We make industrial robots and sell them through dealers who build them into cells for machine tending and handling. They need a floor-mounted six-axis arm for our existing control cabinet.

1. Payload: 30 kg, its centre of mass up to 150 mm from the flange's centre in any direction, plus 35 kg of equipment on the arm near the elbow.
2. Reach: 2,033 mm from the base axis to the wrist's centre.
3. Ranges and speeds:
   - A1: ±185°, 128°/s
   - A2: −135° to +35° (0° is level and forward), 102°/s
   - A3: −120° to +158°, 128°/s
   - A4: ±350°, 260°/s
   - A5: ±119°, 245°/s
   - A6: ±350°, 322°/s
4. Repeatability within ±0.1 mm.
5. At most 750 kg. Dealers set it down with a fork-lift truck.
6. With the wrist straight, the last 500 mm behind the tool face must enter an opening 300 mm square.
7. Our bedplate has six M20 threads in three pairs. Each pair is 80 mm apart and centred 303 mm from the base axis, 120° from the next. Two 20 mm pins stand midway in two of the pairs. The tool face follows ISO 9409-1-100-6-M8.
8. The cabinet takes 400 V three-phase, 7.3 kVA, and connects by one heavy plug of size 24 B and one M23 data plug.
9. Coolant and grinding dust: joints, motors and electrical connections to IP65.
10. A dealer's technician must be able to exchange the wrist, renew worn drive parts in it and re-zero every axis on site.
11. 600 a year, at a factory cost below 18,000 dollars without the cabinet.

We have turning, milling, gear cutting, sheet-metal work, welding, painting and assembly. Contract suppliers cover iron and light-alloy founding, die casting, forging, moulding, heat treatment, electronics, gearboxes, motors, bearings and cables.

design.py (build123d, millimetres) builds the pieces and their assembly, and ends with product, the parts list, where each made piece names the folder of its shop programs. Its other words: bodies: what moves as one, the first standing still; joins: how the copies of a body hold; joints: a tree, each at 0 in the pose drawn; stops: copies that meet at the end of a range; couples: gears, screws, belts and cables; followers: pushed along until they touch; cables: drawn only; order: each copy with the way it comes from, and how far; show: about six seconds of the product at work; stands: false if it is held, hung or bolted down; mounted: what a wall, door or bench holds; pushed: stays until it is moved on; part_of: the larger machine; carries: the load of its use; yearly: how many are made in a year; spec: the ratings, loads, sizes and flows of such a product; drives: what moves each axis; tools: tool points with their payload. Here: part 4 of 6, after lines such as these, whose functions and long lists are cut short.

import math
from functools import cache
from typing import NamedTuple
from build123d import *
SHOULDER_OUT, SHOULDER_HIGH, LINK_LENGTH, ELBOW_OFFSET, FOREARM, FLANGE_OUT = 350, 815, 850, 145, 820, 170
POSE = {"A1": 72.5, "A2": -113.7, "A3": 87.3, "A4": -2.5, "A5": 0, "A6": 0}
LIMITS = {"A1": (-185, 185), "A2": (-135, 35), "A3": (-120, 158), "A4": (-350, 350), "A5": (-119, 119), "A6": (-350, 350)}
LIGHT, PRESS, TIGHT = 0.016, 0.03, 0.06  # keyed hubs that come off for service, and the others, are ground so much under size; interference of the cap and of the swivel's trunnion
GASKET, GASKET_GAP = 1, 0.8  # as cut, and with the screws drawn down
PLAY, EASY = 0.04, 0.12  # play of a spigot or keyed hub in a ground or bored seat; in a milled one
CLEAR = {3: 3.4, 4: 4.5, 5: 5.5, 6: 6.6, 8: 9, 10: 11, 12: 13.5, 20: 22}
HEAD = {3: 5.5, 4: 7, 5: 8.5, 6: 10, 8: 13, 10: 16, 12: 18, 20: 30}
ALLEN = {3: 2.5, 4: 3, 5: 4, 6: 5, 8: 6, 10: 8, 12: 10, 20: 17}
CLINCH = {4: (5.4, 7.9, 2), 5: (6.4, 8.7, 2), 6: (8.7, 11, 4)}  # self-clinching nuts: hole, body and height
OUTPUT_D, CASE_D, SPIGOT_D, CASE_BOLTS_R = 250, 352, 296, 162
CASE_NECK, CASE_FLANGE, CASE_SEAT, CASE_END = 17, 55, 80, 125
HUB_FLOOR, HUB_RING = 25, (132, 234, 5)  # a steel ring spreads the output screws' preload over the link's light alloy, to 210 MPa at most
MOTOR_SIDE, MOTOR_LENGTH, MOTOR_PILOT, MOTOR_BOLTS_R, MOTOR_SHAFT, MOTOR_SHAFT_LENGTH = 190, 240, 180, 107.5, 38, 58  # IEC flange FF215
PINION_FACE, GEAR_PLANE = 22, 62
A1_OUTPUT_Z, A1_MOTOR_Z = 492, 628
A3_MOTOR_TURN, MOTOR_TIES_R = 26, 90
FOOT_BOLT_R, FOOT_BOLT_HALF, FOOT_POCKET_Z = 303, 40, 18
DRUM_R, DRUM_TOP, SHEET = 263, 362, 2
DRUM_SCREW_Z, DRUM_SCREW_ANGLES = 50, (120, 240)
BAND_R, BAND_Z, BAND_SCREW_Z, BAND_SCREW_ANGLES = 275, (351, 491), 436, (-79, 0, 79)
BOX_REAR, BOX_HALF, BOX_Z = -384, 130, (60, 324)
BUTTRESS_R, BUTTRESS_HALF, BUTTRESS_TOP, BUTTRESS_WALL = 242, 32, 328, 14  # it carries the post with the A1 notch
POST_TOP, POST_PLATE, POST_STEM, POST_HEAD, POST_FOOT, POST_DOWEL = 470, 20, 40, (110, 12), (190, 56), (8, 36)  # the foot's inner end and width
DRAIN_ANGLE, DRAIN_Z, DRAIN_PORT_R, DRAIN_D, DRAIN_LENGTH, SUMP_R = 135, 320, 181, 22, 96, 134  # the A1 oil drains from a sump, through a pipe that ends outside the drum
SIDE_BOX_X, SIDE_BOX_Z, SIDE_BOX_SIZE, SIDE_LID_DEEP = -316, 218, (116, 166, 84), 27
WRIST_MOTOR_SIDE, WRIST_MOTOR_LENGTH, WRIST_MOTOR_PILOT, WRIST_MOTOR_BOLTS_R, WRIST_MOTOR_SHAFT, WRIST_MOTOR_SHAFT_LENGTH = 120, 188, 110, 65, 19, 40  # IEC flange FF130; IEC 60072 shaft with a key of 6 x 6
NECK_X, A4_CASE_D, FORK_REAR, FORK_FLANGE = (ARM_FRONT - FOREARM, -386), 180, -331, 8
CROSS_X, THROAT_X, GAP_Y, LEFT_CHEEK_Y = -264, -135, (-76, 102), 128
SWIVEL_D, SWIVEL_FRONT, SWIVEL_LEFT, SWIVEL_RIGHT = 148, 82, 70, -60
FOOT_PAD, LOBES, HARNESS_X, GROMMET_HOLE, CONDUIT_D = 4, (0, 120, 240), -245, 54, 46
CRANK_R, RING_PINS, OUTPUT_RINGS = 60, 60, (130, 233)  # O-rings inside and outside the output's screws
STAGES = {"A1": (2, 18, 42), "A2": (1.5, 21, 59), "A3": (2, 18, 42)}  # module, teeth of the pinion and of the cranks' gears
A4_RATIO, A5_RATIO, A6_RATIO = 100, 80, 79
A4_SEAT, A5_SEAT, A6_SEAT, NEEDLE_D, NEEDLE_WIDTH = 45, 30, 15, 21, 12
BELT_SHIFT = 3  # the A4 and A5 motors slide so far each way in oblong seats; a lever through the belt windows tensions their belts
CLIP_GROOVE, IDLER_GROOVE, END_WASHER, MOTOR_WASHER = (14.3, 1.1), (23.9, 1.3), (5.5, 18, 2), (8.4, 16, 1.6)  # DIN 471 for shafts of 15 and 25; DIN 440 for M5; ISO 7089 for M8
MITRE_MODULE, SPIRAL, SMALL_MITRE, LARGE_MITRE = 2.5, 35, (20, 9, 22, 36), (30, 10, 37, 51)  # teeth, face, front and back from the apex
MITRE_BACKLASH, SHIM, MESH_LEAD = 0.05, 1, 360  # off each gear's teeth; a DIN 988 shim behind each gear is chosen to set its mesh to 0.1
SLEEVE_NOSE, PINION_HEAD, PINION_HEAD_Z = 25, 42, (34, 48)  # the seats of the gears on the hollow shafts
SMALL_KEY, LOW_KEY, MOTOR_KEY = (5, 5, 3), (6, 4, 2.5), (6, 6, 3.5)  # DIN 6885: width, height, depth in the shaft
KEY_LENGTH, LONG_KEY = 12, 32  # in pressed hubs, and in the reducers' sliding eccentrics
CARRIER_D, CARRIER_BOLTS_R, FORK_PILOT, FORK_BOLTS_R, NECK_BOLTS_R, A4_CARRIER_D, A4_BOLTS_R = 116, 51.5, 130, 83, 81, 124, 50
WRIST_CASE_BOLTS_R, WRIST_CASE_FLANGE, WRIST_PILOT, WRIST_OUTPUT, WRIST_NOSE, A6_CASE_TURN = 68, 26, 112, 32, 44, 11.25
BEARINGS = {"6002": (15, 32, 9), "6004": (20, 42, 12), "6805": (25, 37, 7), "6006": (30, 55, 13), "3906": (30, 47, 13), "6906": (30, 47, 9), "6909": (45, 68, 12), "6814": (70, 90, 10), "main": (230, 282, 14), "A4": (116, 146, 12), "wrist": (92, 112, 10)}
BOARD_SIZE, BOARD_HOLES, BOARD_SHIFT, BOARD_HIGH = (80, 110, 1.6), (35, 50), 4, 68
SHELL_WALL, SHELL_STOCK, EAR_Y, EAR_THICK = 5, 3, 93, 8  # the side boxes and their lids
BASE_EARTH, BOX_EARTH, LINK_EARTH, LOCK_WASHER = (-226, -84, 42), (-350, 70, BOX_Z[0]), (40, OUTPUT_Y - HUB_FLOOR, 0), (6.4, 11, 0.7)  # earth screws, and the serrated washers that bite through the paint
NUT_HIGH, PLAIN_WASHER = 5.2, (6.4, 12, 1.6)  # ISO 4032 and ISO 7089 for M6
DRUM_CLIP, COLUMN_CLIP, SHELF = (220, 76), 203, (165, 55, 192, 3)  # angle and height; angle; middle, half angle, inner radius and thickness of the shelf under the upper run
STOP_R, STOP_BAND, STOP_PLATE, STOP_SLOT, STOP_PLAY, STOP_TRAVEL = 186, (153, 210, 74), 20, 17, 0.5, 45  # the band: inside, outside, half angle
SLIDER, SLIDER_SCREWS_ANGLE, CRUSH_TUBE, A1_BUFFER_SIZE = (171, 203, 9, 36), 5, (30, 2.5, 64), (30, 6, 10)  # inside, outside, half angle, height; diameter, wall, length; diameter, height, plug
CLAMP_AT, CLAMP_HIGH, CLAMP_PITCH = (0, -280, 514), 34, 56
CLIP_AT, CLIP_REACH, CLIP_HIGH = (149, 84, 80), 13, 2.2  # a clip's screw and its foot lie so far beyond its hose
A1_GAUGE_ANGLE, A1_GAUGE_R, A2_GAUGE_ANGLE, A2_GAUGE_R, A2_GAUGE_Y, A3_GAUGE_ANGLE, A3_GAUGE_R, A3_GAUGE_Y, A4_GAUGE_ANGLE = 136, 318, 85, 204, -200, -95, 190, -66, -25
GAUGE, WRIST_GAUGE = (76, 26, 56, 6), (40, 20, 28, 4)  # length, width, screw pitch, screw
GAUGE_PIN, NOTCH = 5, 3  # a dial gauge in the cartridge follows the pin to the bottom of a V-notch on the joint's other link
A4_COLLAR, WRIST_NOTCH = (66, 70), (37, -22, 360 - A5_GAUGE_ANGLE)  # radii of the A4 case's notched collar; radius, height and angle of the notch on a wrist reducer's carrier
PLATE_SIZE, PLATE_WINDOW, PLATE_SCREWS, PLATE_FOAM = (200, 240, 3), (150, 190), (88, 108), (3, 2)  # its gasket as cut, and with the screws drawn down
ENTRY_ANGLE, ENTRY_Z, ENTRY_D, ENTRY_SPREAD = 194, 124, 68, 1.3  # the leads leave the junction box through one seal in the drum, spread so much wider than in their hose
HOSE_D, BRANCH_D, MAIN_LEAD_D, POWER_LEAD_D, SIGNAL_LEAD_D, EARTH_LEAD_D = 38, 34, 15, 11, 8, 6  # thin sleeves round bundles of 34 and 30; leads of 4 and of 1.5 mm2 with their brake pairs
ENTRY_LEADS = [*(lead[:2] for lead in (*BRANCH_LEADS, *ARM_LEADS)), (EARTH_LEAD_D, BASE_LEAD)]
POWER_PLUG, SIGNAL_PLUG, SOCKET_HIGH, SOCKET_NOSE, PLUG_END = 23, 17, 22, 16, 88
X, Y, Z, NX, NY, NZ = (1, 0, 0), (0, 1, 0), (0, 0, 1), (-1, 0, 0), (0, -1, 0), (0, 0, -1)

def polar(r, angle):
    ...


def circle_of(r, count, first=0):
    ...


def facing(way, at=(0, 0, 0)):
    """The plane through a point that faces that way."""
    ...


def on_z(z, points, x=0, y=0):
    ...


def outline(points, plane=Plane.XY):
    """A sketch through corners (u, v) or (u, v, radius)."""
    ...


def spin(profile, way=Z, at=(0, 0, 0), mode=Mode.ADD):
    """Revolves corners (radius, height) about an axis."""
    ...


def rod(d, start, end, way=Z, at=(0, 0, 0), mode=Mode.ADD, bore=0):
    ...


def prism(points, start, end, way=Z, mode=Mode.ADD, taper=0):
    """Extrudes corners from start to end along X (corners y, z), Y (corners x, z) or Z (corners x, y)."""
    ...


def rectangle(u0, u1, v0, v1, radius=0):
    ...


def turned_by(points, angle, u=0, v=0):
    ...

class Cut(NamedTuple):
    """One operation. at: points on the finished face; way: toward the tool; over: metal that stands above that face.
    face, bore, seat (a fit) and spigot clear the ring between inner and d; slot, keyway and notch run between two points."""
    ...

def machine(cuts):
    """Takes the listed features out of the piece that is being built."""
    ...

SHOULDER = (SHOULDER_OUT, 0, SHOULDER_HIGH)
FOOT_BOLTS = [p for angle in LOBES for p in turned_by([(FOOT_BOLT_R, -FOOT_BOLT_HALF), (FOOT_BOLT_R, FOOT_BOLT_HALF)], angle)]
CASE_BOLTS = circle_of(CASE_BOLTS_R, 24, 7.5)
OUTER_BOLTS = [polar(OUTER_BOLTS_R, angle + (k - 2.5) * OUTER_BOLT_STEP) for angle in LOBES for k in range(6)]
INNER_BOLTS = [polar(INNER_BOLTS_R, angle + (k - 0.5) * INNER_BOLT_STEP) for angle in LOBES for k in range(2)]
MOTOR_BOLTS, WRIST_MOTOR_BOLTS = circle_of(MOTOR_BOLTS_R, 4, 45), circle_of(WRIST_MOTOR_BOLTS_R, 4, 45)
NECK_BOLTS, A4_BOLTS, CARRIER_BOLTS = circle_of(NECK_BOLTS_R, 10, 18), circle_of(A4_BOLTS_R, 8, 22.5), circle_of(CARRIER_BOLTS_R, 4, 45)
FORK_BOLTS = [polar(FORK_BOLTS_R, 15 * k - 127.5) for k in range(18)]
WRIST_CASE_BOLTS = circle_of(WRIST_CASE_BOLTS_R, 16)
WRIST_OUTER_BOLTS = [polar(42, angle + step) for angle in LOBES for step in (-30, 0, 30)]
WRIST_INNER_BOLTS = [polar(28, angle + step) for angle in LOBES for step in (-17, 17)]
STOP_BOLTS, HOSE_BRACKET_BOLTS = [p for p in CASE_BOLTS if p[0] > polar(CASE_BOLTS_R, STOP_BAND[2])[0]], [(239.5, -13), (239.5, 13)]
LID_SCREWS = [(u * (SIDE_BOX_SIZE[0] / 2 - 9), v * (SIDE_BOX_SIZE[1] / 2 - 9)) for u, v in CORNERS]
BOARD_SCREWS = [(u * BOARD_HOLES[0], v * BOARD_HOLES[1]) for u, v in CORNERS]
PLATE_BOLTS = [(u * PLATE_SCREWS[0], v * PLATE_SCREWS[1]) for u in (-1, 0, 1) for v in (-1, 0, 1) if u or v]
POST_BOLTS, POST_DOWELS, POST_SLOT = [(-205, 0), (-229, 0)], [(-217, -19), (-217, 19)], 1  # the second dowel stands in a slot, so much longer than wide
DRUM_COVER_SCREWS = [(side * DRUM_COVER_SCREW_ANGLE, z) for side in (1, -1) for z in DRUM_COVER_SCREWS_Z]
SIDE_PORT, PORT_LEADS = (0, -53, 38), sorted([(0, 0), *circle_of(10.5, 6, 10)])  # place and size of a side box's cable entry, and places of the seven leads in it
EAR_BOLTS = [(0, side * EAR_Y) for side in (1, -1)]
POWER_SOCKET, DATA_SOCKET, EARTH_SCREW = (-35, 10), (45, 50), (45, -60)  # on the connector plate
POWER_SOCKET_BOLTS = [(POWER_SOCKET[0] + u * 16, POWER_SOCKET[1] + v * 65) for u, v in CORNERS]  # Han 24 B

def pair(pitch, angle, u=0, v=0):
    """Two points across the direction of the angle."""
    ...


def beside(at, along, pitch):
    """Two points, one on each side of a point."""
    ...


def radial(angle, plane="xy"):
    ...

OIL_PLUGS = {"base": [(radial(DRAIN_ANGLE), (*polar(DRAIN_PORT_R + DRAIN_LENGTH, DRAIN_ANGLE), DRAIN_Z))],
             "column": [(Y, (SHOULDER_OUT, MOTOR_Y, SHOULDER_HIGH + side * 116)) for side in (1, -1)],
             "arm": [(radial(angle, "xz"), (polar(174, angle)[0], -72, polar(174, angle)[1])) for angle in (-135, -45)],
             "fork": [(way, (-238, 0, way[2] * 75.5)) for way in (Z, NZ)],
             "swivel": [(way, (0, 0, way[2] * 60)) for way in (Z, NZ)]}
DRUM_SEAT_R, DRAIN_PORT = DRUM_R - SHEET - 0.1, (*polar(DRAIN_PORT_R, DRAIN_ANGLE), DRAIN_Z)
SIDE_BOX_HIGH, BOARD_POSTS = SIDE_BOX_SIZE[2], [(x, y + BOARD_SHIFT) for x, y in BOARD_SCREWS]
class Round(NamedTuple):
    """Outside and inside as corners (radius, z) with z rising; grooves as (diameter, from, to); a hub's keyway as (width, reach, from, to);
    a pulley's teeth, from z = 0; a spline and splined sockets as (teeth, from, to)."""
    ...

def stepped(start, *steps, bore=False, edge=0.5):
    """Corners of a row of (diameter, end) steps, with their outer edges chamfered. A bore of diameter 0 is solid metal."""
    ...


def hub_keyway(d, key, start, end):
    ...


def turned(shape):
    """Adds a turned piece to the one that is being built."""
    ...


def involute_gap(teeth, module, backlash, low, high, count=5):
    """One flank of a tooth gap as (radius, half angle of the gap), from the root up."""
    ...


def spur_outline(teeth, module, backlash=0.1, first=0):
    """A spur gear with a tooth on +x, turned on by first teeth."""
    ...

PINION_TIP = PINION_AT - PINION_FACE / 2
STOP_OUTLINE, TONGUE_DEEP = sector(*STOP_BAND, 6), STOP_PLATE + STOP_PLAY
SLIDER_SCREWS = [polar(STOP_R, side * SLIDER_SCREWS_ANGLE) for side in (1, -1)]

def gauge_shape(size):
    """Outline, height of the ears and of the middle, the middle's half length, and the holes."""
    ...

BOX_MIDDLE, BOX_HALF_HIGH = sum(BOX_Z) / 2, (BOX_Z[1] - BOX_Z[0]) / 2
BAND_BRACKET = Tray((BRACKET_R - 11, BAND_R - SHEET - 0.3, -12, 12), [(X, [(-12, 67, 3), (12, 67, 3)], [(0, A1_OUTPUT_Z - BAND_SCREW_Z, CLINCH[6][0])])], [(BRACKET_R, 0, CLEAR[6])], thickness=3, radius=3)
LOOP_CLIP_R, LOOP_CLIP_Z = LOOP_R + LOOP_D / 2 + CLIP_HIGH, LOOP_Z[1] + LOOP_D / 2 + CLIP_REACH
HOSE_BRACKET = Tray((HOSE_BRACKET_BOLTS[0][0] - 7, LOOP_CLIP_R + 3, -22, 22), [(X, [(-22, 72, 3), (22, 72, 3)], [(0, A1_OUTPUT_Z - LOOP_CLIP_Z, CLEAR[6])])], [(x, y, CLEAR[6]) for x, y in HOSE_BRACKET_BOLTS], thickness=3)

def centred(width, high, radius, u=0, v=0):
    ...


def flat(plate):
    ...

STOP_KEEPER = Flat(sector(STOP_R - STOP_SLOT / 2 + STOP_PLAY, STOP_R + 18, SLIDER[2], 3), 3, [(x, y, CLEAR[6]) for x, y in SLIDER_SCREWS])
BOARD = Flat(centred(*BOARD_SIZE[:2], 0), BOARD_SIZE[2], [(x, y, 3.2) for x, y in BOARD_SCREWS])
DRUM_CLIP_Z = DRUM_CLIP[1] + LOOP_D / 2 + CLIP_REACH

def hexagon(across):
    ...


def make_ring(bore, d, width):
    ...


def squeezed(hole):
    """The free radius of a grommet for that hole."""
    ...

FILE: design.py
def make_bush(bore, hole, length):
    r = squeezed(hole)
    with BuildPart() as piece:
        spin([(bore / 2, -length), (r - 1, -length), (r, 1 - length), (r, 0), (hole / 2 + 2, 0), (hole / 2 + 2, 3, 1), (bore / 2, 3)])
    return piece.part


def make_cable_entry():
    """It lines the holes of both boxes, and is squeezed onto its leads."""
    length = SHELL_WALL + SHEET + 2
    with BuildPart() as piece:
        add(make_bush(0, SIDE_PORT[2] + 1, length))
        for x, y in PORT_LEADS:
            rod(SIGNAL_LEAD_D - 0.5, -length, 3, Z, (x, y, 0), Mode.SUBTRACT)
    return piece.part


def make_harness_entry():
    """It lines the hole in the drum, and is squeezed onto its leads."""
    with BuildPart() as piece:
        add(make_bush(0, ENTRY_D, 12))
        for d, place in ENTRY_LEADS:
            out, down = polar(ENTRY_SPREAD * place[0], place[1])
            rod(d - 0.5, -12, 3, Z, (out, -down, 0), Mode.SUBTRACT)
    return piece.part


def make_lead_grommet():
    """It follows the slanting wall round the hole for the A2 motor's leads."""
    with BuildPart() as piece:
        rod(2 * squeezed(46), -20, 20, Y, bore=38)
        prism(turned_by(centred(80, 16, 0), -18), -40, 40, Z, Mode.INTERSECT)
    return piece.part


def make_conduit_ball():
    with BuildPart() as piece:
        Sphere(35)
        spin([(0, -40), (40, -40), (40, -20), (CONDUIT_D / 2, -20), (CONDUIT_D / 2, 20), (40, 20), (40, 40), (0, 40)], mode=Mode.SUBTRACT)
    return piece.part


def make_conduit_clamp():
    with BuildPart() as piece:
        prism(centred(CLAMP_PITCH + 16, 28, 5), 0, 4)
        prism(centred(32, 30, 0), 0, 16)
        spin([(CONDUIT_D / 2, -17), (33, -17, 3), (33, 17, 3), (CONDUIT_D / 2, 17)], X, (0, 0, CLAMP_HIGH))
        rod(CONDUIT_D, -20, 20, X, (0, 0, CLAMP_HIGH), Mode.SUBTRACT)
        machine([Cut("Screw holes", "drill", Z, on_z(4, pair(CLAMP_PITCH, 90)), CLEAR[6], 5)])
    return piece.part


HOLDER_THREAD = [Cut("Screw", "tap", NZ, [(0, 0, 0)], 6, 7.5)]


def make_conduit_holder():
    with BuildPart() as piece:
        prism(centred(22, 40, 3), 0, 16)
        spin([(CONDUIT_D / 2, -15), (32, -15, 3), (32, 15, 3), (CONDUIT_D / 2, 15)], X, (0, 0, CLAMP_HIGH))
        rod(CONDUIT_D, -20, 20, X, (0, 0, CLAMP_HIGH), Mode.SUBTRACT)
        rod(HOLDER_THREAD[0].d, 0, HOLDER_THREAD[0].depth, mode=Mode.SUBTRACT)
    return piece.part


def make_hose_clip(d):
    centre = (0, -d / 2 - CLIP_REACH, d / 2 + CLIP_HIGH)
    with BuildPart() as piece:
        prism(rectangle(-8, 8, centre[1], 8), 0, 2)
        rod(d + 4, -8, 8, X, centre, bore=d)
        rod(CLEAR[6], -1, 3, mode=Mode.SUBTRACT)
    return piece.part


def make_terminal_block():
    with BuildPart() as piece:
        add(flat(BOARD))
        for k in range(10):
            prism([(-24, BOARD_SIZE[2]), (24, BOARD_SIZE[2]), (24, 24), (14, 24), (12, 36), (-12, 36), (-14, 24), (-24, 24)], 8 * k - 39.8, 8 * k - 32.2, Y)
    return piece.part


def make_power_socket():
    """Han 24 B bulkhead housing with its insert and lever pins; the leads are threaded through the robot with bare crimp contacts, which are clipped in last."""
    with BuildPart() as piece:
        prism(centred(43, 140, 4), 0, 4)
        prism(centred(43, 120, 6), 4, 29)
        prism(centred(37, 114, 3), 12, 29, Z, Mode.SUBTRACT)
        prism(centred(34, 104, 2), -22, 33)
        for y in (-40, 40):
            rod(8, -28, 28, X, (0, y, 16))
        machine([Cut("Screw holes", "drill", Z, on_z(4, POWER_SOCKET_BOLTS, -POWER_SOCKET[0], -POWER_SOCKET[1]), CLEAR[4], 5)])
    return piece.part


def make_data_socket():
    with BuildPart() as piece:
        spin([(0, -14), (8, -14), (8, 0), (11.5, 0), (11.5, 24), (9.5, 24), (9.5, 12), (0, 12)])
        prism(hexagon(24), 0, 6)
    return piece.part

# ---------------------------------------------------------------- spiral mitre gears, bought as lapped pairs; the apex is at the origin
def mitre_point(teeth, height, angle=0.0, share=1.0):
    """A point at a height over the pitch cone and an angle about the axis, at a share of the way from the apex to the heel."""
    r, rise = teeth * MITRE_MODULE / 2, height * math.sqrt(0.5)
    return Vector((r + rise) * math.cos(angle), (r + rise) * math.sin(angle), r - rise) * share


def mitre_gap(teeth, share):
    """The section of a tooth gap on +x: the involute of the back cone, wrapped round it."""
    virtual = teeth * math.sqrt(2)
    pitch = virtual * MITRE_MODULE / 2
    flank = [(r - pitch, half * math.sqrt(2)) for r, half in involute_gap(virtual, MITRE_MODULE, MITRE_BACKLASH, pitch - 1.2 * MITRE_MODULE, pitch + 1.1 * MITRE_MODULE, 6)]
    left, right = ([mitre_point(teeth, height, side * angle).normalized() * mitre_point(teeth, 0, 0, share).length for height, angle in flank] for side in (1, -1))
    return Wire([Edge.make_spline(left), Edge.make_line(left[-1], right[-1]), Edge.make_spline(right[::-1]), Edge.make_line(right[0], left[0])])


def make_mitre_gear(size, hand, hub, bore, key):
    """hub: steps behind the teeth. A right hand (1) has a gap on +x in the middle of its face, and a left hand (-1) a tooth."""
    teeth, face, front, back = size
    toe = 1 - face / (teeth * MITRE_MODULE * math.sqrt(0.5))
    tip, heel, rear = ((p.X, p.Z) for p in (mitre_point(teeth, height * MITRE_MODULE, 0, share) for height, share in ((1, toe), (1, 1), (-2.5, 1))))
    rim, twist = (tip[0] - 0.3, tip[1]), hand * math.degrees(math.tan(math.radians(SPIRAL)) * math.sqrt(2))
    gap = Solid.make_loft([mitre_gap(teeth, share).rotate(Axis.Z, twist * math.log(2 * share / (1 + toe))) for share in (toe - 0.04 + k * (1.1 - toe) / 6 for k in range(7))])
    with BuildPart() as piece:
        turned(Round([tip, heel, rear, *stepped(rear[1], (400, rear[1]), *hub, edge=0.3)[4:]], [rim, (rim[0] - front + rim[1], front), *stepped(front, (bore, back), bore=True, edge=0.3)], keyway=hub_keyway(round(bore), key, front, back)))
        add([gap.rotate(Axis.Z, 360 * (k + (hand < 0) / 2) / teeth) for k in range(teeth)], mode=Mode.SUBTRACT)
    return piece.part


def make_small_mitre_gear():
    return make_mitre_gear(SMALL_MITRE, -1, [(28, SMALL_MITRE[3])], A6_SEAT - PRESS, SMALL_KEY)


def make_sleeve_mitre_gear():
    return make_mitre_gear(SMALL_MITRE, 1, [(36, SMALL_MITRE[3])], SLEEVE_NOSE, LOW_KEY)


def make_large_mitre_gear():
    return make_mitre_gear(LARGE_MITRE, 1, [(46, LARGE_MITRE[3] - 1), (37, LARGE_MITRE[3])], A5_SEAT - PRESS, LOW_KEY)


def make_a5_pinion():
    return make_mitre_gear((*LARGE_MITRE[:2], *PINION_HEAD_Z), -1, [(54, PINION_HEAD_Z[1])], PINION_HEAD, LOW_KEY)


# ---------------------------------------------------------------- servo motors: flange face on z = 0, shaft toward -z, sockets toward -y
class Motor(NamedTuple):
    """ends: where flange, stator's housing, brake's housing and cover end; key: width, height over the shaft and length; draw: size and depth of the thread in the shaft's end; sockets: (across, z) of power and resolver."""
    name: str
    side: float
    ends: tuple
    pilot: float
    bolts: list
    screw: int
    shaft: float
    shaft_length: float
    key: tuple
    draw: tuple
    sockets: tuple
    grams: int


MAIN_MOTOR = Motor("AC servo motor 400 V 5 kW, 3000 rpm, 27 Nm at standstill, with 24 V brake of 36 Nm, resolver, KTY sensor and shaft seal", MOTOR_SIDE, (20, 138, 170, MOTOR_LENGTH - 12), MOTOR_PILOT, MOTOR_BOLTS, 12, MOTOR_SHAFT - 0.02, MOTOR_SHAFT_LENGTH, (10, 3, 46),
                   (10, 32), ((30, 125), (-15, 200)), 24000)
WRIST_MOTOR = Motor("AC servo motor 400 V 1.5 kW, 4500 rpm, 4.5 Nm at standstill, with 24 V brake of 7 Nm, resolver, KTY sensor, shaft seal and slotted flange", WRIST_MOTOR_SIDE, (12, 138, 170, WRIST_MOTOR_LENGTH), WRIST_MOTOR_PILOT, WRIST_MOTOR_BOLTS, 8, WRIST_MOTOR_SHAFT, WRIST_MOTOR_SHAFT_LENGTH, (MOTOR_KEY[0], MOTOR_KEY[1] - MOTOR_KEY[2], 24),
                    (6, 16), ((17, 150), (-17, 150)), 8000)


def draw_thread(motor):
    return [Cut("Draw bolt", "tap", NZ, [(0, 0, -motor.shaft_length)], *motor.draw)]


def notched(half, flat, radius):
    """A square whose corners are hollowed for the flange screws."""
    return [p for k in range(4) for p in turned_by([(half, flat, radius), (flat + 2, flat + 2, 3 * radius), (flat, half, radius)], 90 * k)]


def motor_inside(motor):
    """Radii of the housing's bore, the air gap and the journals, and where the two bearings stand."""
    return 0.4 * motor.side, 0.25 * motor.side, motor.shaft / 2 + 3, (2, motor.ends[2] - 14)


def screw_head(d, at):
    rod(HEAD[d], 0, d, Z, at)
    prism(turned_by(hexagon(ALLEN[d]), 0, *at[:2]), at[2] + d / 2, at[2] + d, Z, Mode.SUBTRACT)


def make_motor_housing(motor):
    half, (flange, stator, brake, _), (bore, _, journal, bearings) = motor.side / 2, motor.ends, motor_inside(motor)
    flat = motor.bolts[0][0] - HEAD[motor.screw] / 2 - 7
    with BuildPart() as piece:
        prism(centred(motor.side, motor.side, motor.screw), 0, flange)
        rod(motor.pilot - PLAY, -4.8, 0)
        prism(notched(half - 2, flat, 2), flange, stator)
        prism(notched(half - 5, flat - 4, 2), stator, brake)
        with BuildSketch(Plane.XY.offset(flange + 18)):  # seam of the front shield
            Rectangle(motor.side, motor.side)
            add(outline(notched(half - 3, flat - 1, 2)), mode=Mode.SUBTRACT)
        extrude(amount=1.5, mode=Mode.SUBTRACT)
        for k in range(3 * (motor is MAIN_MOTOR)):  # cooling grooves
            for across in (-0.7 * flat, 0.7 * flat):
                prism(turned_by(centred(3, 2, 0, half - 2, across), 90 * k), flange + 6, stator - 18, Z, Mode.SUBTRACT)
            prism(turned_by(centred(2, motor.side, 0, half - 2), 90 * k), stator - 18, stator - 16.5, Z, Mode.SUBTRACT)
        prism(rectangle(-flat + 2, flat - 2, -half, -bore), motor.sockets[0][1] - 20, brake)  # terminal box
        spin([(0, -6), (journal + 0.5, -6), (journal + 0.5, bearings[0]), (journal + 14, bearings[0]), (journal + 14, bearings[0] + 14), (bore, bearings[0] + 14), (bore, bearings[1]), (journal + 14, bearings[1]), (journal + 14, brake), (0, brake)], mode=Mode.SUBTRACT)
        if motor is MAIN_MOTOR:
            rod(motor.pilot + 2, -4.2, -1.5, mode=Mode.SUBTRACT, bore=motor.pilot - 3.2)  # O-ring groove
            machine([Cut("Screw holes", "drill", Z, on_z(flange, motor.bolts), CLEAR[motor.screw], flange + 1)])
            for x, y in circle_of(MOTOR_TIES_R, 4, 45):
                rod(14, stator - 24, stator, Z, (x, y, 0))
                screw_head(6, (x, y, stator))
        else:
            machine([Cut("Screw slots", "slot", Z, [p for at in on_z(flange, motor.bolts) for p in beside(at, X, 2 * BELT_SHIFT)], CLEAR[motor.screw], flange + 1)])
    return piece.part


def make_motor_cover(motor):
    half, (_, _, start, end) = 0.43 * motor.side, motor.ends
    with BuildPart() as piece:
        prism([p for k in range(4) for p in turned_by([(half, 0.48 * half, 3), (0.48 * half, half, 3)], 90 * k)], start, end)
        fillet(piece.faces().sort_by(Axis.Z)[-1].edges(), 2)
        machine([Cut("Screw recesses", "sink", Z, on_z(end, circle_of(0.93 * half, 4, 45)), 8, 4)])
        for at in on_z(end - 4, circle_of(0.93 * half, 4, 45)):
            screw_head(3, at)
        if motor is MAIN_MOTOR:
            prism(rectangle(-34, 34, -motor.side / 2, -half + 5, 3), start, end - 8)
            spin([(0, end), (20, end), (19, MOTOR_LENGTH, 7), (0, MOTOR_LENGTH)])  # cap over the release shaft
        rod(1.5 * half, start, end - 3, mode=Mode.SUBTRACT)
    return piece.part


def make_motor_stator(motor):
    bore, gap, *_ = motor_inside(motor)
    start, end = 32, motor.ends[1] - 26
    with BuildPart() as piece:
        spin([(gap + 0.5, start), (gap + 4, start), (gap + 4, start - 13, 3), (bore - 5, start - 13, 3), (bore - 5, start), (bore, start), (bore, end), (bore - 5, end), (bore - 5, end + 13, 3), (gap + 4, end + 13, 3), (gap + 4, end), (gap + 0.5, end)])
    return piece.part


def make_motor_rotor(motor):
    _, gap, journal, _ = motor_inside(motor)
    start, end, r, (width, proud, key) = 32, motor.ends[1] - 26, motor.shaft / 2, motor.key
    with BuildPart() as piece:
        spin([(0, -motor.shaft_length), (r - 0.5, -motor.shaft_length), (r, 0.5 - motor.shaft_length), (r, -6), (journal, -6), (journal, start), (gap, start), (gap, end), (journal, end),
              (journal, motor.ends[2]), (8, motor.ends[2]), (8, motor.ends[3] - 4), (0, motor.ends[3] - 4)])
        prism(rectangle(0, r + proud, 0.02 - width / 2, width / 2 - 0.02), -9 - key, -9)
        machine(draw_thread(motor))
    return piece.part


def make_motor_bearing(motor):
    journal = motor_inside(motor)[2]
    return make_ring(2 * journal + 0.06, 2 * journal + 28, 14)


def make_motor_brake(motor):
    bore, _, journal, bearings = motor_inside(motor)
    start, end = motor.ends[1] - 10, bearings[1]
    with BuildPart() as piece:
        spin([(journal + 0.3, start), (bore - 4, start), (bore - 4, start + 4), (bore - 12, start + 4), (bore - 12, start + 8), (bore, start + 8), (bore, end), (journal + 16, end), (journal + 16, end - 1), (journal + 0.3, end - 1)])
    return piece.part


def make_motor_resolver(motor):
    start, r = motor.ends[2], motor_inside(motor)[2] + 20
    with BuildPart() as piece:
        spin([(r - 5, start), (r, start), (r, start + 13), (8.3, start + 13), (8.3, start + 2), (r - 5, start + 2)])
    return piece.part


def make_motor_socket(d):
    """An angle socket on z = 0 that points along +x."""
    r = d / 2
    with BuildPart() as piece:
        prism(centred(d + 3, d + 3, 3), 0, 5)
        rod(d - 1, 5, SOCKET_HIGH)
        spin([(0, -r - 1.5), (r + 1, -r - 1.5, 3), (r + 1, SOCKET_NOSE), (r, SOCKET_NOSE), (r, SOCKET_NOSE + 10), (0, SOCKET_NOSE + 10)], X, (0, 0, SOCKET_HIGH))
    return piece.part


def make_motor_plug(d, lead):
    r = d / 2
    with BuildPart() as piece:
        spin([(r, SOCKET_NOSE), (r + 1.5, SOCKET_NOSE), (r + 1.5, 36), (r - 0.5, 36), (r - 0.5, 40), (r + 0.5, 40), (r + 0.5, 66), (r - 1.5, 68), (r - 1.5, 72), (r - 0.5, 72), (r - 0.5, 82), (lead / 2 + 1.5, PLUG_END),
              (lead / 2, PLUG_END), (lead / 2, PLUG_END - 4), (0, PLUG_END - 4), (0, SOCKET_NOSE + 11), (r, SOCKET_NOSE + 11)], X, (0, 0, SOCKET_HIGH))
    return piece.part


# ---------------------------------------------------------------- cycloidal reducers
def pin_ring(r, count, d, start, end):
    with BuildSketch(Plane.XY.offset(start)) as pins:
        with PolarLocations(r, count):
            Circle(d / 2)
    return extrude(pins.sketch, end - start, mode=Mode.PRIVATE).solids()


def make_lobed_disc(r, pins, pin, thickness, bore, holes):
    """It has one lobe less than its ring has pins; holes: (x, y, d), or the corners of a window."""
    with BuildPart() as piece:
        rod(2 * r, 0, thickness, bore=bore)
        add(pin_ring(r + pin / 6, pins - 1, 1.15 * pin, 0, thickness), mode=Mode.SUBTRACT)
        for hole in holes:
            prism(hole, 0, thickness, Z, Mode.SUBTRACT) if isinstance(hole, list) else rod(hole[2], 0, thickness, Z, (*hole[:2], 0), Mode.SUBTRACT)
    return piece.part


def pillar(angle, grow=0):
    return [(*polar(r, angle + side * (half + grow / 2)), 4) for r, half, side in ((74 - grow, 18, -1), (103 + grow, 30, -1), (104 + grow, 0, 0), (103 + grow, 30, 1), (74 - grow, 18, 1))]


CRANKS = circle_of(CRANK_R, 3, 60)
DISCS_Z, DISC_THICK, MAIN_BEARINGS_Z = (38, 74), 14, (24, 88)
OUTPUT_THREADS = [Cut("Outer screws", "tap", NZ, on_z(0, OUTER_BOLTS), 10, 22), Cut("Inner screws", "tap", NZ, on_z(0, INNER_BOLTS), 12, 22)]


def make_main_case():
    seat, spigot = BEARINGS["main"][1] / 2, (SPIGOT_D - PLAY) / 2
    with BuildPart() as piece:
        spin([(seat, CASE_NECK), (149, CASE_NECK), (150, CASE_NECK + 1), (150, CASE_FLANGE), (CASE_D / 2 - 1, CASE_FLANGE), (CASE_D / 2, CASE_FLANGE + 1), (CASE_D / 2, CASE_SEAT), (spigot, CASE_SEAT),
              (spigot, CASE_SEAT + 4), (spigot - 2.4, CASE_SEAT + 4), (spigot - 2.4, CASE_SEAT + 8), (spigot, CASE_SEAT + 8), (spigot, CASE_END - 19), (spigot - 1, CASE_END - 18),
              (seat, CASE_END - 18), (seat, MAIN_BEARINGS_Z[1]), (133, MAIN_BEARINGS_Z[1]),
              (133, DISCS_Z[1] - 0.1), (105.9, DISCS_Z[1] - 0.1), (105.9, DISCS_Z[0] + DISC_THICK + 0.1), (133, DISCS_Z[0] + DISC_THICK + 0.1), (133, MAIN_BEARINGS_Z[0] + 14), (seat, MAIN_BEARINGS_Z[0] + 14)])
        add(pin_ring(133, RING_PINS, 7, DISCS_Z[0] + 1, DISCS_Z[1] + DISC_THICK - 1))
        machine([Cut("Screw holes", "drill", NZ, on_z(CASE_FLANGE, CASE_BOLTS), CLEAR[10], CASE_SEAT - CASE_FLANGE + 1)])
    return piece.part


def make_main_output():
    r, seat, (front, rear) = (OUTPUT_D - PLAY) / 2, BEARINGS["main"][0] / 2, MAIN_BEARINGS_Z
    with BuildPart() as piece:
        spin([(23, 0), *((bore / 2 + u, z) for bore in OUTPUT_RINGS for u, z in ((0, 0), (0, 2.4), (4, 2.4), (4, 0))), (r - 1, 0), (r, 1), (r, front - 1), (122, front), (seat, front), (seat, front + 14), (23, front + 14)])
        spin([(23, rear), (seat, rear), (seat, rear + 14), (122, rear + 14), (122, CASE_END - 3), (23, CASE_END - 3)])
        for angle in LOBES:
            prism(pillar(angle), front + 14, rear)
        for x, y in CRANKS:
            rod(30.06, 10, CASE_END - 8, Z, (x, y, 0), Mode.SUBTRACT)
        machine(OUTPUT_THREADS)
    return piece.part


def make_main_disc():
    return make_lobed_disc(129.3, RING_PINS, 7, DISC_THICK, 46, [*((x, y, 43.2) for x, y in CRANKS), *(pillar(angle, 3) for angle in LOBES)])


def make_main_crank(axis):
    module, _, teeth = STAGES[axis]
    with BuildPart() as piece:
        rod(30, 10.1, CASE_END - 8.1)
        extrude(Pos(0, 0, GEAR_PLANE - 8) * spur_outline(teeth, module, first=(teeth + 1) % 2 / 2), 16, dir=Z)
        for z, throw in zip(DISCS_Z, (1.5, -1.5)):
            rod(40, z + 0.1, z + DISC_THICK - 0.1, Z, (throw, 0, 0))
    return piece.part


A4_CASE_END = FORK_REAR - NECK_X[1] + 3
A4_CASE_THREADS = [Cut("Fork screws", "tap", Z, on_z(A4_CASE_END, FORK_BOLTS), 6, 12)]
A4_DISCS_Z, A4_BEARINGS_Z = (18, 28), (6, 34)


def make_a4_case():
    seat, r = BEARINGS["A4"][1] / 2, A4_CASE_D / 2
    with BuildPart() as piece:
        spin([(63, 4), (r - 1, 4), (r, 5), (r, A4_CASE_END - 1), (r - 1, A4_CASE_END), (FORK_PILOT / 2, A4_CASE_END), (FORK_PILOT / 2, A4_CASE_END - 4.5), (27.03, A4_CASE_END - 4.5), (27.03, 48), (68, 48),
              (68, A4_BEARINGS_Z[1] + 12), (seat, A4_BEARINGS_Z[1] + 12), (seat, A4_BEARINGS_Z[1]), (69, A4_BEARINGS_Z[1]),
              (69, A4_BEARINGS_Z[0] + 12), (seat, A4_BEARINGS_Z[0] + 12), (seat, A4_BEARINGS_Z[0]), (68, A4_BEARINGS_Z[0]), (68, 5), (63, 5)])
        add(pin_ring(69, A4_RATIO, 2.2, A4_DISCS_Z[0] + 0.5, A4_DISCS_Z[1] + 5.5))
        rod(2 * A4_COLLAR[1], -21, 4.5, bore=2 * A4_COLLAR[0])
        machine([Cut("Mastering notch", "notch", radial(A4_GAUGE_ANGLE), [(*polar(A4_COLLAR[1], A4_GAUGE_ANGLE), z) for z in (-22, -10)], NOTCH), *A4_CASE_THREADS, Cut("Ways to the carrier's screws", "sink", Z, on_z(A4_CASE_END, turned_by(A4_BOLTS, A4_GAUGE_ANGLE - POSE["A4"])), 15, 11)])
    return piece.part


def make_a4_carrier():
    r, seat, (rear, front) = (A4_CARRIER_D - PLAY) / 2, BEARINGS["A4"][0] / 2, A4_BEARINGS_Z
    with BuildPart() as piece:
        spin([(27.03, 0), (r, 0), (r, rear), (seat, rear), (seat, rear + 12), (27.03, rear + 12)])
        spin([(27.03, front), (seat, front), (seat, front + 12), (r, front + 12), (r, 47.5), (27.03, 47.5)])
        for x, y in A4_BOLTS:
            rod(14, rear + 12, front, Z, (x, y, 0))
        machine([Cut("Screw holes", "drill", Z, on_z(48, A4_BOLTS), CLEAR[8], 49), Cut("Counterbores", "sink", Z, on_z(48, A4_BOLTS), 14, 10)])
    return piece.part


def make_a4_disc():
    return make_lobed_disc(67.8, A4_RATIO, 2.2, 6, 61.2, [(x, y, 16) for x, y in A4_BOLTS])


def make_eccentric(bore, key, d, start, end, discs, shoulders=()):
    with BuildPart() as piece:
        rod(d, start, end)
        if shoulders:
            rod(d + 4, shoulders[0] + PLAY, shoulders[1] - PLAY)
        for z, throw in zip(discs, (0.5, -0.5)):
            rod(d + 6, z + 0.05, z + 5.95, Z, (throw, 0, 0))
        rod(bore + 0.03, start, end, mode=Mode.SUBTRACT)
        width, reach, *_ = hub_keyway(bore, key, start, end)
        prism(rectangle(0, reach, -width / 2, width / 2), start, end, Z, Mode.SUBTRACT)
    return piece.part


WRIST_DISCS_Z, WRIST_BEARING_Z, WRIST_PINS = (-18, -8), 4, circle_of(24, 6)
WRIST_THREADS = [Cut("Outer screws", "tap", Z, on_z(WRIST_OUTPUT, WRIST_OUTER_BOLTS), 8, 12), Cut("Inner screws", "tap", Z, on_z(WRIST_OUTPUT, WRIST_INNER_BOLTS), 6, 11)]


def make_wrist_case():
    r, pilot, seat = SWIVEL_D / 2, (WRIST_PILOT - PLAY) / 2, BEARINGS["wrist"][1] / 2
    with BuildPart() as piece:
        spin([(12.03, -28), (43, -28), (44, -27), (44, -6), (pilot, -6), (pilot, -4.7), (WRIST_PILOT / 2 - 1.6, -4.7), (WRIST_PILOT / 2 - 1.6, -2), (pilot, -2), (pilot, 0), (r - 1, 0), (r, 1), (r, WRIST_CASE_FLANGE - 1), (r - 1, WRIST_CASE_FLANGE), (62, WRIST_CASE_FLANGE), (62, WRIST_OUTPUT - 1), (58, WRIST_OUTPUT - 1), (58, 24),
              (53, 24), (53, WRIST_BEARING_Z + 10), (seat, WRIST_BEARING_Z + 10), (seat, WRIST_BEARING_Z), (53, WRIST_BEARING_Z), (53, 2), (38, 2), (38, WRIST_NOTCH[1] - 3.5), (12.03, WRIST_NOTCH[1] - 3.5)])
        prism(turned_by(rectangle(30, 50, -8, 8), WRIST_NOTCH[2] - A6_CASE_TURN / 2), WRIST_NOTCH[1] - 3, WRIST_NOTCH[1] + 3, Z, Mode.SUBTRACT)  # window for the gauge's pin and the oil
        add(pin_ring(38, A5_RATIO, 1.5, WRIST_DISCS_Z[0], WRIST_DISCS_Z[1] + 6))
        machine([Cut("Screw holes", "drill", Z, on_z(WRIST_CASE_FLANGE, WRIST_CASE_BOLTS), CLEAR[5], WRIST_CASE_FLANGE + 1)])
    return piece.part


def make_wrist_output():
    seat, (r, z, angle) = BEARINGS["wrist"][0] / 2, WRIST_NOTCH
    with BuildPart() as piece:
        spin([(12.03, WRIST_BEARING_Z), (seat, WRIST_BEARING_Z), (seat, WRIST_BEARING_Z + 10), (49, WRIST_BEARING_Z + 10), (52, WRIST_BEARING_Z + 12), (52, WRIST_OUTPUT), (WRIST_NOSE / 2, WRIST_OUTPUT), (WRIST_NOSE / 2, WRIST_OUTPUT - 3.5), (12.03, WRIST_OUTPUT - 3.5)])
        for x, y in WRIST_PINS:
            rod(8, z, WRIST_BEARING_Z, Z, (x, y, 0))
        rod(2 * r, z - 3, z + 3, bore=24.06)
        machine([*WRIST_THREADS, Cut("Mastering notch", "notch", radial(angle), beside((*polar(r, angle), z), Z, 8), NOTCH)])
    return piece.part


def make_wrist_disc():
    return make_lobed_disc(37.1, A5_RATIO, 1.5, 6, 31.2, [(x, y, 8.1) for x, y in WRIST_PINS])


# ================================================================ where everything stands, in the order of assembly
COLUMN = Rot(0, 0, 180)
BASE = COLUMN * Rot(0, 0, POSE["A1"])
LINK = COLUMN * Pos(*SHOULDER) * Rot(0, POSE["A2"], 0)
ARM = LINK * Pos(LINK_LENGTH, 0, 0) * Rot(0, POSE["A3"], 0)
TUBE = ARM * Pos(0, 0, ELBOW_OFFSET)
FORK = TUBE * Pos(FOREARM, 0, 0) * Rot(POSE["A4"], 0, 0)
SWIVEL = FORK * Rot(0, POSE["A5"], 0)
CROSS = FORK * Pos(CROSS_X, 0, 0)
FRAMES = {"base": BASE, "column": COLUMN, "link": LINK, "arm": ARM, "fork": FORK, "swivel": SWIVEL}
PLACES, BODIES, JOINS, JOINTS, COUPLES, PLUGS, MOTORS, EARTHS = {}, {"base": []}, [], [], [], {}, {}, []


def point(frame, at=(0, 0, 0)):
    return [round(v, 4) for v in (frame * Pos(*at)).position]


def toward(frame, way):
    return [round(v, 7) for v in (frame * Pos(*way)).position - frame.position]


def seat(frame, way, at=(0, 0, 0), turn=0):
    return frame * facing(way, at).location * Rot(0, 0, turn)


def put(name, body, *places):
    """Lists copies of a piece on a body, and gives their names."""
    before = len(PLACES.setdefault(name, []))
    PLACES[name] += places
    names = [f"{name}-{before + k + 1}" for k in range(len(places))]
    BODIES.setdefault(body, []).extend(names)
    return names


def join(kind, first, second):
    JOINS.extend([a, b, kind] for a in first for b in second)


def step(names, frame=None, way=Z, travel=0):
    return {"put": names, "from": toward(frame, way), "travel": travel} if frame else {"put": names}


def winding(names, frame, *moves):
    return {"put": names, "path": [toward(frame, move) for move in moves]}


def group(name, steps, frame, way, travel, hand=0):
    """hand: that of a spiral gear in it, which turns as it goes into mesh."""
    return [{"group": name, "steps": steps}, {**step(["@" + name], frame, way, travel), **({"lead": hand * MESH_LEAD, "at": point(frame)} if hand else {})}]


def screws(name, body, frame, way, points, travel=70):
    return step(put(name, body, *(seat(frame, way, at) for at in points)), frame, way, travel)


def pressed(name, body, place, into, travel=40, way=Z):
    names = put(name, body, place)
    join("press", names, into)
    return step(names, place, way, travel)


def clinched(d, body, sheet, frame, way, points, *further):
    names = put(f"Clinch nut M{d}", body, *(seat(frame, way, at) for at in points))
    join("press", names, sheet)
    return winding(names, frame, tuple(Vector(way) * 10), *further)


def washered(body, frame, way, points):
    """Wide washers, each with its screw."""
    return [screws("End washer", body, frame, way, points, 40), screws("Short screw", body, frame, way, [tuple(Vector(at) + Vector(way) * END_WASHER[2]) for at in points], 40)]


def stretched(names):
    """O-rings are stretched into their grooves, and the rear belts are folded through the empty motor seats onto their tubes' pulleys."""
    return {"put": names, "in_place": "wound"}


def bearing(size, place, inner_body, outer_body):
    return put(f"Bearing {size} inner ring", inner_body, place), put(f"Bearing {size} outer ring", outer_body, place)


def key(body, shaft, d, z, *moves, length=KEY_LENGTH):
    width, high, deep = SMALL_KEY if d == A6_SEAT else LOW_KEY
    return winding(put(f"Key {width} x {high}" + f" x {length}" * (length != KEY_LENGTH), body, shaft * Pos(d / 2 - deep, 0, z)), shaft, *(moves or [(30, 0, 0)]))


def shim(bore, body, place, z, way, travel=60):
    return step(put(f"Shim {bore}", body, place * Pos(0, 0, z)), place, way, travel)


def hinge(name, on, frame, way, at=(0, 0, 0), moves=None):
    JOINTS.append({"name": name, "type": "hinge", "on": on, "moves": moves or name, "at": point(frame, at), "axis": toward(frame, way)})
    if name in LIMITS:
        JOINTS[-1]["range"] = [round(limit - POSE[name], 1) for limit in LIMITS[name]]


def couple(follows, drive, first, second, **how):
    COUPLES.append({"follows": follows, "drive": drive, "between": [first[0], second[0]], **how})


def motor_unit(axis, size, motor, body, place, rotor_body, rotor_place, pointing):
    """Gives the names of the motor's parts and of its rotor, and notes the places of its sockets in PLUGS."""
    parts = {part: put(f"{size} motor {part}", body, place) for part in ("housing", "cover", "stator", "brake", "resolver")}
    sockets = [place * Plane((across, -motor.side / 2, z), x_dir=pointing, z_dir=NY).location for across, z in motor.sockets]
    rotor = put(f"{size} motor rotor", rotor_body, rotor_place)
    MOTORS[axis], PLUGS[axis] = parts["stator"] + rotor, [(body, socket) for socket in sockets]
    return [*sum(parts.values(), []), *rotor, *put(f"{size} motor bearing", body, *(place * Pos(0, 0, z) for z in motor_inside(motor)[3])), *put(f"{size} motor socket", body, sockets[0]), *put(f"{size} motor signal socket", body, sockets[1])], rotor


def plugs(axis):
    return [step(put(name, body, socket), socket, X, 30) for name, (body, socket) in zip(("Motor plug", "Resolver plug"), PLUGS[axis])]


def main_reducer(axis, case_body, case, output_body, output, way, turns):
    """case and output: their places. Its three cranks turn in the output, and their gears mesh with the motor's pinion."""
    fixed, moving = put("Main reducer case", case_body, case), put("Main reducer output", output_body, output)
    discs = put("Main reducer disc", output_body, *(output * Pos(0, 0, z) for z in DISCS_Z))
    cranks = [put("A2 reducer crank" if axis == "A2" else "Main reducer crank", f"{axis} crank {k + 1}", output * Pos(x, y, 0) * Rot(0, 0, 60 + 120 * k)) for k, (x, y) in enumerate(CRANKS)]
    rings = [name for z in MAIN_BEARINGS_Z for name in put("Main bearing inner ring", output_body, output * Pos(0, 0, z)) + put("Main bearing outer ring", case_body, case * Pos(0, 0, z))]
    for k, (x, y) in enumerate(CRANKS):
        hinge(f"{axis} crank {k + 1}", output_body, output, way, (x, y, 0))
        couple(f"{axis} crank {k + 1}", axis, cranks[k], fixed if turns > 0 else moving, ratio=turns * RING_PINS, unit=True)
    unit = fixed + moving + discs + sum(cranks, []) + rings + put("Main reducer seal", case_body, case * Pos(0, 0, CASE_NECK))
    face_ring = "Outer output O-ring" if axis == "A1" else "Inner output O-ring"  # the A1 output's screws stand in the oil room; those of A2 and A3 stand outside it
    steps = [step(unit), stretched(put("Case O-ring", case_body, case * Pos(0, 0, CASE_SEAT + 6))), step(put(face_ring, output_body, output * Pos(0, 0, 0.9)), output, NZ, 20)]
    return group(f"{axis} reducer", steps, case, NZ, 200), cranks[0]


def main_motor(axis, body, place, rotor_place, pointing, way, crank, ratio):
    unit, rotor = motor_unit(axis, "Main", MAIN_MOTOR, body, place, f"{axis} rotor", rotor_place, pointing)
    gear = put("A2 pinion" if axis == "A2" else "Input pinion", f"{axis} rotor", rotor_place)
    hinge(f"{axis} rotor", body, place, way)
    couple(f"{axis} rotor", f"{axis} crank 1", gear, crank, ratio=round(ratio, 6))
    steps = [step(unit), stretched(put("Motor O-ring", body, place * Pos(0, 0, -2.85))), step(gear, place, NZ, 80), screws("Draw bolt", f"{axis} rotor", rotor_place, NZ, [(0, 0, PINION_TIP)], 200)]
    return [*group(f"{axis} motor", steps, place, Z, 600), screws("Main motor screw", body, place, Z, on_z(MAIN_MOTOR.ends[0], MOTOR_BOLTS), 300), *plugs(axis)]


def hub_screws(output):
    floor = HUB_FLOOR + HUB_RING[2]
    return [step(put("Pressure ring", "link", output * Pos(0, 0, -floor)), output, NZ, 200), *(screws(name, "link", output, NZ, on_z(-floor, bolts), 200) for name, bolts in (("Hub screw", OUTER_BOLTS), ("Inner hub screw", INNER_BOLTS)))]


def earth_lugs(body, place, turns, *further):
    """Lugs on a serrated washer. Gives the steps, and the top of the stack."""
    lugs = [place * Pos(0, 0, LOCK_WASHER[2] + k) * Rot(0, 0, turn) for k, turn in enumerate(turns)]
    EARTHS.extend((body, lug) for lug in lugs)
    return [winding(put(name, body, at), place, (0, 0, 30), *further) for name, at in (("Serrated washer", place), *(("Earth lug", lug) for lug in lugs))], (0, 0, LOCK_WASHER[2] + len(turns))


def earth_stud(place, wall, turns, *further):
    """A screw through a wall, with its lugs and nut inside."""
    lugs, top = earth_lugs("base", place, turns, *further)
    return [screws("Serrated washer", "base", place, NZ, [(0, 0, -wall)], 30), screws("Earth screw", "base", place, NZ, [(0, 0, -wall - LOCK_WASHER[2])], 30), *lugs,
            winding(put("Band nut", "base", place * Pos(*top)), place, (0, 0, 30), *further)]


def earth_terminal(place, wall, turns):
    """The lugs lie under the stud's head, inside, and a nut locks them for good; outside, a second nut and two washers take the installer's lug."""
    lugs, top = earth_lugs("base", place, turns)
    stack = (("Serrated washer", LOCK_WASHER[2]), ("Band nut", NUT_HIGH), ("Terminal washer", PLAIN_WASHER[2]), ("Terminal washer", PLAIN_WASHER[2]), ("Band nut", NUT_HIGH))
    return [*lugs, screws("Earth stud", "base", place, Z, [top], 40), *(screws(name, "base", place, NZ, [(0, 0, -wall - sum(high for _, high in stack[:k]))], 30) for k, (name, _) in enumerate(stack))]


def earth_screw(body, place, turn):
    lugs, top = earth_lugs(body, place, [turn])
    return [*lugs, screws("Button screw", body, place, Z, [top], 30)]


def oil_plugs(body):
    return [screws("Oil plug", body, FRAMES[body], way, [at], 30) for way, at in OIL_PLUGS[body]]

def gauge(body, place, size=GAUGE, cartridge=None):
    _, ear, high, *_ = gauge_shape(size)
    prefix = "Gauge" if size is GAUGE else "Wrist gauge"
    return [step(put(f"{prefix} holder", body, place), place, Z, 30), screws(f"{prefix} screw", body, place, Z, on_z(ear, pair(size[2], 0)), 30), screws(cartridge or f"{prefix} cartridge", body, place, Z, [(0, 0, high)], 70)]


# ---------------------------------------------------------------- base, with drum and boxes
def side_box(place, inside):
    box, board, lid = put("Side box", "base", place), place * Pos(0, BOARD_SHIFT, BOARD_HIGH), seat(place, NZ, (0, 0, SIDE_BOX_HIGH + GASKET_GAP + SIDE_LID_DEEP))
    return [step(box, place, Z, 60), screws("Box screw", "base", place, Z, on_z(EAR_THICK, EAR_BOLTS), 130), pressed("Cable entry", "base", place * Pos(*SIDE_PORT[:2], SHELL_WALL), box, 130),
            step(put(inside, "base", board), place, Z, 60), screws("Board screw", "base", board, Z, on_z(BOARD_SIZE[2], BOARD_SCREWS), 60),
            step(put("Box gasket", "base", place * Pos(0, 0, SIDE_BOX_HIGH)), place, Z, 40), step(put("Side lid", "base", lid), place, Z, 40), screws("Lid screw", "base", lid, NZ, on_z(5.5, LID_SCREWS), 40)]


CONNECTORS = BASE * Plane((BOX_REAR, 0, BOX_MIDDLE), x_dir=NY, z_dir=NX).location
SIDE_BOXES = [BASE * Plane((SIDE_BOX_X, side * BOX_HALF, SIDE_BOX_Z), x_dir=(-side, 0, 0), z_dir=(0, side, 0)).location for side in (1, -1)]
A1_CASE, A1_OUTPUT = (seat(frame, NZ, (0, 0, A1_OUTPUT_Z)) for frame in (BASE, COLUMN))


def in_drum(angle, z, half, turn=0):
    """A place on the drum's inside, facing the axis, for something flat of that half width."""
    return seat(BASE, radial(angle + 180), (*polar(math.sqrt((DRUM_R - SHEET) ** 2 - half ** 2), angle), z), turn)


ENTRY = in_drum(ENTRY_ANGLE, ENTRY_Z, ENTRY_D / 2 + 2, 180)


def build_drum():
    drum, box, shelf = put("Drum", "base", BASE), put("Junction box", "base", seat(BASE, X, (BOX_REAR, 0, BOX_MIDDLE))), put("Loop shelf", "base", BASE * Pos(0, 0, DRUM_TOP - SHELF[3]) * Rot(0, 0, SHELF[0]))
    join("weld", box + shelf, drum)
    nuts = [clinched(5, "base", box, CONNECTORS, NZ, on_z(-SHEET, PLATE_BOLTS)), *(clinched(5, "base", box, place, NZ, on_z(-SHEET, EAR_BOLTS), (-side * 150, 0, 0)) for place, side in zip(SIDE_BOXES, (1, -1)))]
    clip = in_drum(DRUM_CLIP[0], DRUM_CLIP_Z, 8, 180)
    return [step(drum), *(clinched(6, "base", drum, in_drum(angle, z, CLINCH[6][1] / 2), Z, [(0, 0, 0)]) for angle, z in DRUM_COVER_SCREWS), step(shelf, BASE, Z, 20), *group("junction box", [step(box), *nuts], BASE, NX, 80),
            *earth_stud(BASE * Pos(*BOX_EARTH) * Pos(0, 0, SHEET), SHEET, [-90], (0, -30, 50), (-80, 0, 0)), pressed("Harness entry", "base", ENTRY, drum),
            step(put("Loop clip", "base", clip), clip, Z, 40), screws("Band screw", "base", BASE, radial(DRUM_CLIP[0]), [(*polar(DRUM_R, DRUM_CLIP[0]), DRUM_CLIP_Z)], 30), screws("Band nut", "base", clip, Z, [(0, 0, 2)], 150)]


def gauge_post():
    """It stands on the base frame itself, and touches neither the drum nor the junction box. One dowel places it; the other, in a slot, keeps it from turning."""
    place = BASE * Pos(0, 0, BUTTRESS_TOP)
    foot, post = put("Gauge foot", "base", place), put("Gauge post", "base", place * Plane((POST_PLATE / 2 - A1_GAUGE_R, 0, POST_PLATE), x_dir=NY, z_dir=NX).location)
    dowels = put("Dowel", "base", *(place * Pos(x, y, POST_PLATE - POST_DOWEL[1]) for x, y in POST_DOWELS))
    join("weld", post, foot), join("press", dowels, ["Base frame-1"])
    return [*group("gauge post", [step(foot), step(post, BASE, Z, 20)], BASE, NX, 120), step(dowels, BASE, Z, 120), screws("Post screw", "base", place, Z, on_z(POST_PLATE, POST_BOLTS), 120)]


def build_base():
    back = CONNECTORS * Pos(0, 0, PLATE_FOAM[1])
    frame, plate, face = put("Base frame", "base", BASE), put("Connector plate", "base", back), back * Pos(0, 0, PLATE_SIZE[2])
    sockets = [step(plate), clinched(4, "base", plate, back, NZ, on_z(0, POWER_SOCKET_BOLTS)), screws("Data socket", "base", face, Z, on_z(0, [DATA_SOCKET]), 30), screws("Socket nut", "base", back, NZ, on_z(0, [DATA_SOCKET]), 30),
               *earth_terminal(seat(back, NZ, (*EARTH_SCREW, 0)), PLATE_SIZE[2], [180, 270, 0, 90])]
    return [step(frame), screws("Floor washer", "base", BASE, Z, on_z(FOOT_POCKET_Z, FOOT_BOLTS)), screws("Floor bolt", "base", BASE, Z, on_z(FOOT_POCKET_Z + 3, FOOT_BOLTS)),
            *earth_screw("base", BASE * Pos(*BASE_EARTH), 90),
            *group("drum", build_drum(), BASE, Z, 420), *(screws("Button screw", "base", BASE, radial(angle), [(*polar(DRUM_R, angle), DRUM_SCREW_Z)], 30) for angle in DRUM_SCREW_ANGLES),
            *gauge_post(), screws("Drain pipe", "base", BASE, radial(DRAIN_ANGLE), [DRAIN_PORT], 120), *oil_plugs("base"),
            step(put("Drum cover", "base", BASE), BASE, Z, 420), *(screws("Button screw", "base", BASE, radial(angle), [(*polar(DRUM_R + SHEET, angle), z)], 30) for angle, z in DRUM_COVER_SCREWS),
            *side_box(SIDE_BOXES[0], "Resolver board"), *side_box(SIDE_BOXES[1], "Terminal block"),
            step(put("Plate gasket", "base", CONNECTORS), CONNECTORS, Z, 30), *group("connector plate", sockets, face, Z, 50), screws("Short screw", "base", face, Z, on_z(0, PLATE_BOLTS), 30),
            step(put("Power socket", "base", face * Pos(*POWER_SOCKET, 0)), face, Z, 50), screws("Socket screw", "base", face, Z, on_z(4, POWER_SOCKET_BOLTS), 50)]


# ---------------------------------------------------------------- A1 and the rotating column
def band_bracket(angle):
    place = seat(COLUMN * Rot(0, 0, angle), NZ, (0, 0, A1_OUTPUT_Z))
    bracket = put("Band bracket", "column", place)
    return group(bracket[0], [step(bracket), clinched(6, "column", bracket, place, NX, [(BAND_BRACKET.size[1] - BAND_BRACKET.thickness, 0, A1_OUTPUT_Z - BAND_SCREW_Z)])], COLUMN, NZ, 30)


def hose_bracket():
    """It holds the moving end of the A1 loop."""
    place = seat(COLUMN * Rot(0, 0, COLUMN_CLIP), NZ, (0, 0, A1_OUTPUT_Z))
    clip = seat(COLUMN, radial(COLUMN_CLIP + 180), (*polar(LOOP_CLIP_R, COLUMN_CLIP), LOOP_CLIP_Z), 180)
    return [step(put("Hose bracket", "column", place), COLUMN, NZ, 30), screws("Button screw", "column", place, Z, on_z(HOSE_BRACKET.thickness, HOSE_BRACKET_BOLTS), 90), step(put("Loop clip", "column", clip), COLUMN, NZ, 100),
            screws("Band screw", "column", clip, NZ, [(0, 0, -HOSE_BRACKET.thickness)], 30), screws("Band nut", "column", clip, Z, [(0, 0, 2)], 30)]


def trailing_stop():
    """Ten of the A1 reducer's screws hold its bracket."""
    place = BASE * Pos(0, 0, A1_OUTPUT_Z - CASE_FLANGE) * Rot(0, 0, 180)
    top = place * Pos(0, 0, STOP_PLATE)
    hinge("A1 stop", "base", top, Z)
    JOINTS[-1]["range"] = [-STOP_TRAVEL, STOP_TRAVEL]
    slider, keeper = put("Stop slider", "A1 stop", top), top * Pos(0, 0, -TONGUE_DEEP - STOP_KEEPER.thickness)
    armed = [step(slider)]
    for side in (1, -1):
        root = seat(top, radial(side * (SLIDER[2] + 90)), (*polar(STOP_R, side * SLIDER[2]), SLIDER[3] / 2))
        tube = put("Crush tube", "A1 stop", root)
        join("weld", tube, slider)
        armed += [step(tube, root, Z, 20), pressed("A1 buffer", "A1 stop", root * Pos(0, 0, CRUSH_TUBE[2]), tube, 20)]
    steps = [step(put("Stop bracket", "base", place)), *group("slider", armed, top, Z, 40), step(put("Stop keeper", "A1 stop", keeper), top, NZ, 20), screws("Button screw", "A1 stop", keeper, NZ, on_z(0, SLIDER_SCREWS), 30)]
    return [screws("Reducer screw", "base", place, Z, on_z(0, [p for p in CASE_BOLTS if p not in STOP_BOLTS]), 110), *group("A1 stop", steps, BASE, Z, 80), screws("Stop bracket screw", "base", top, Z, on_z(0, STOP_BOLTS), 110)]
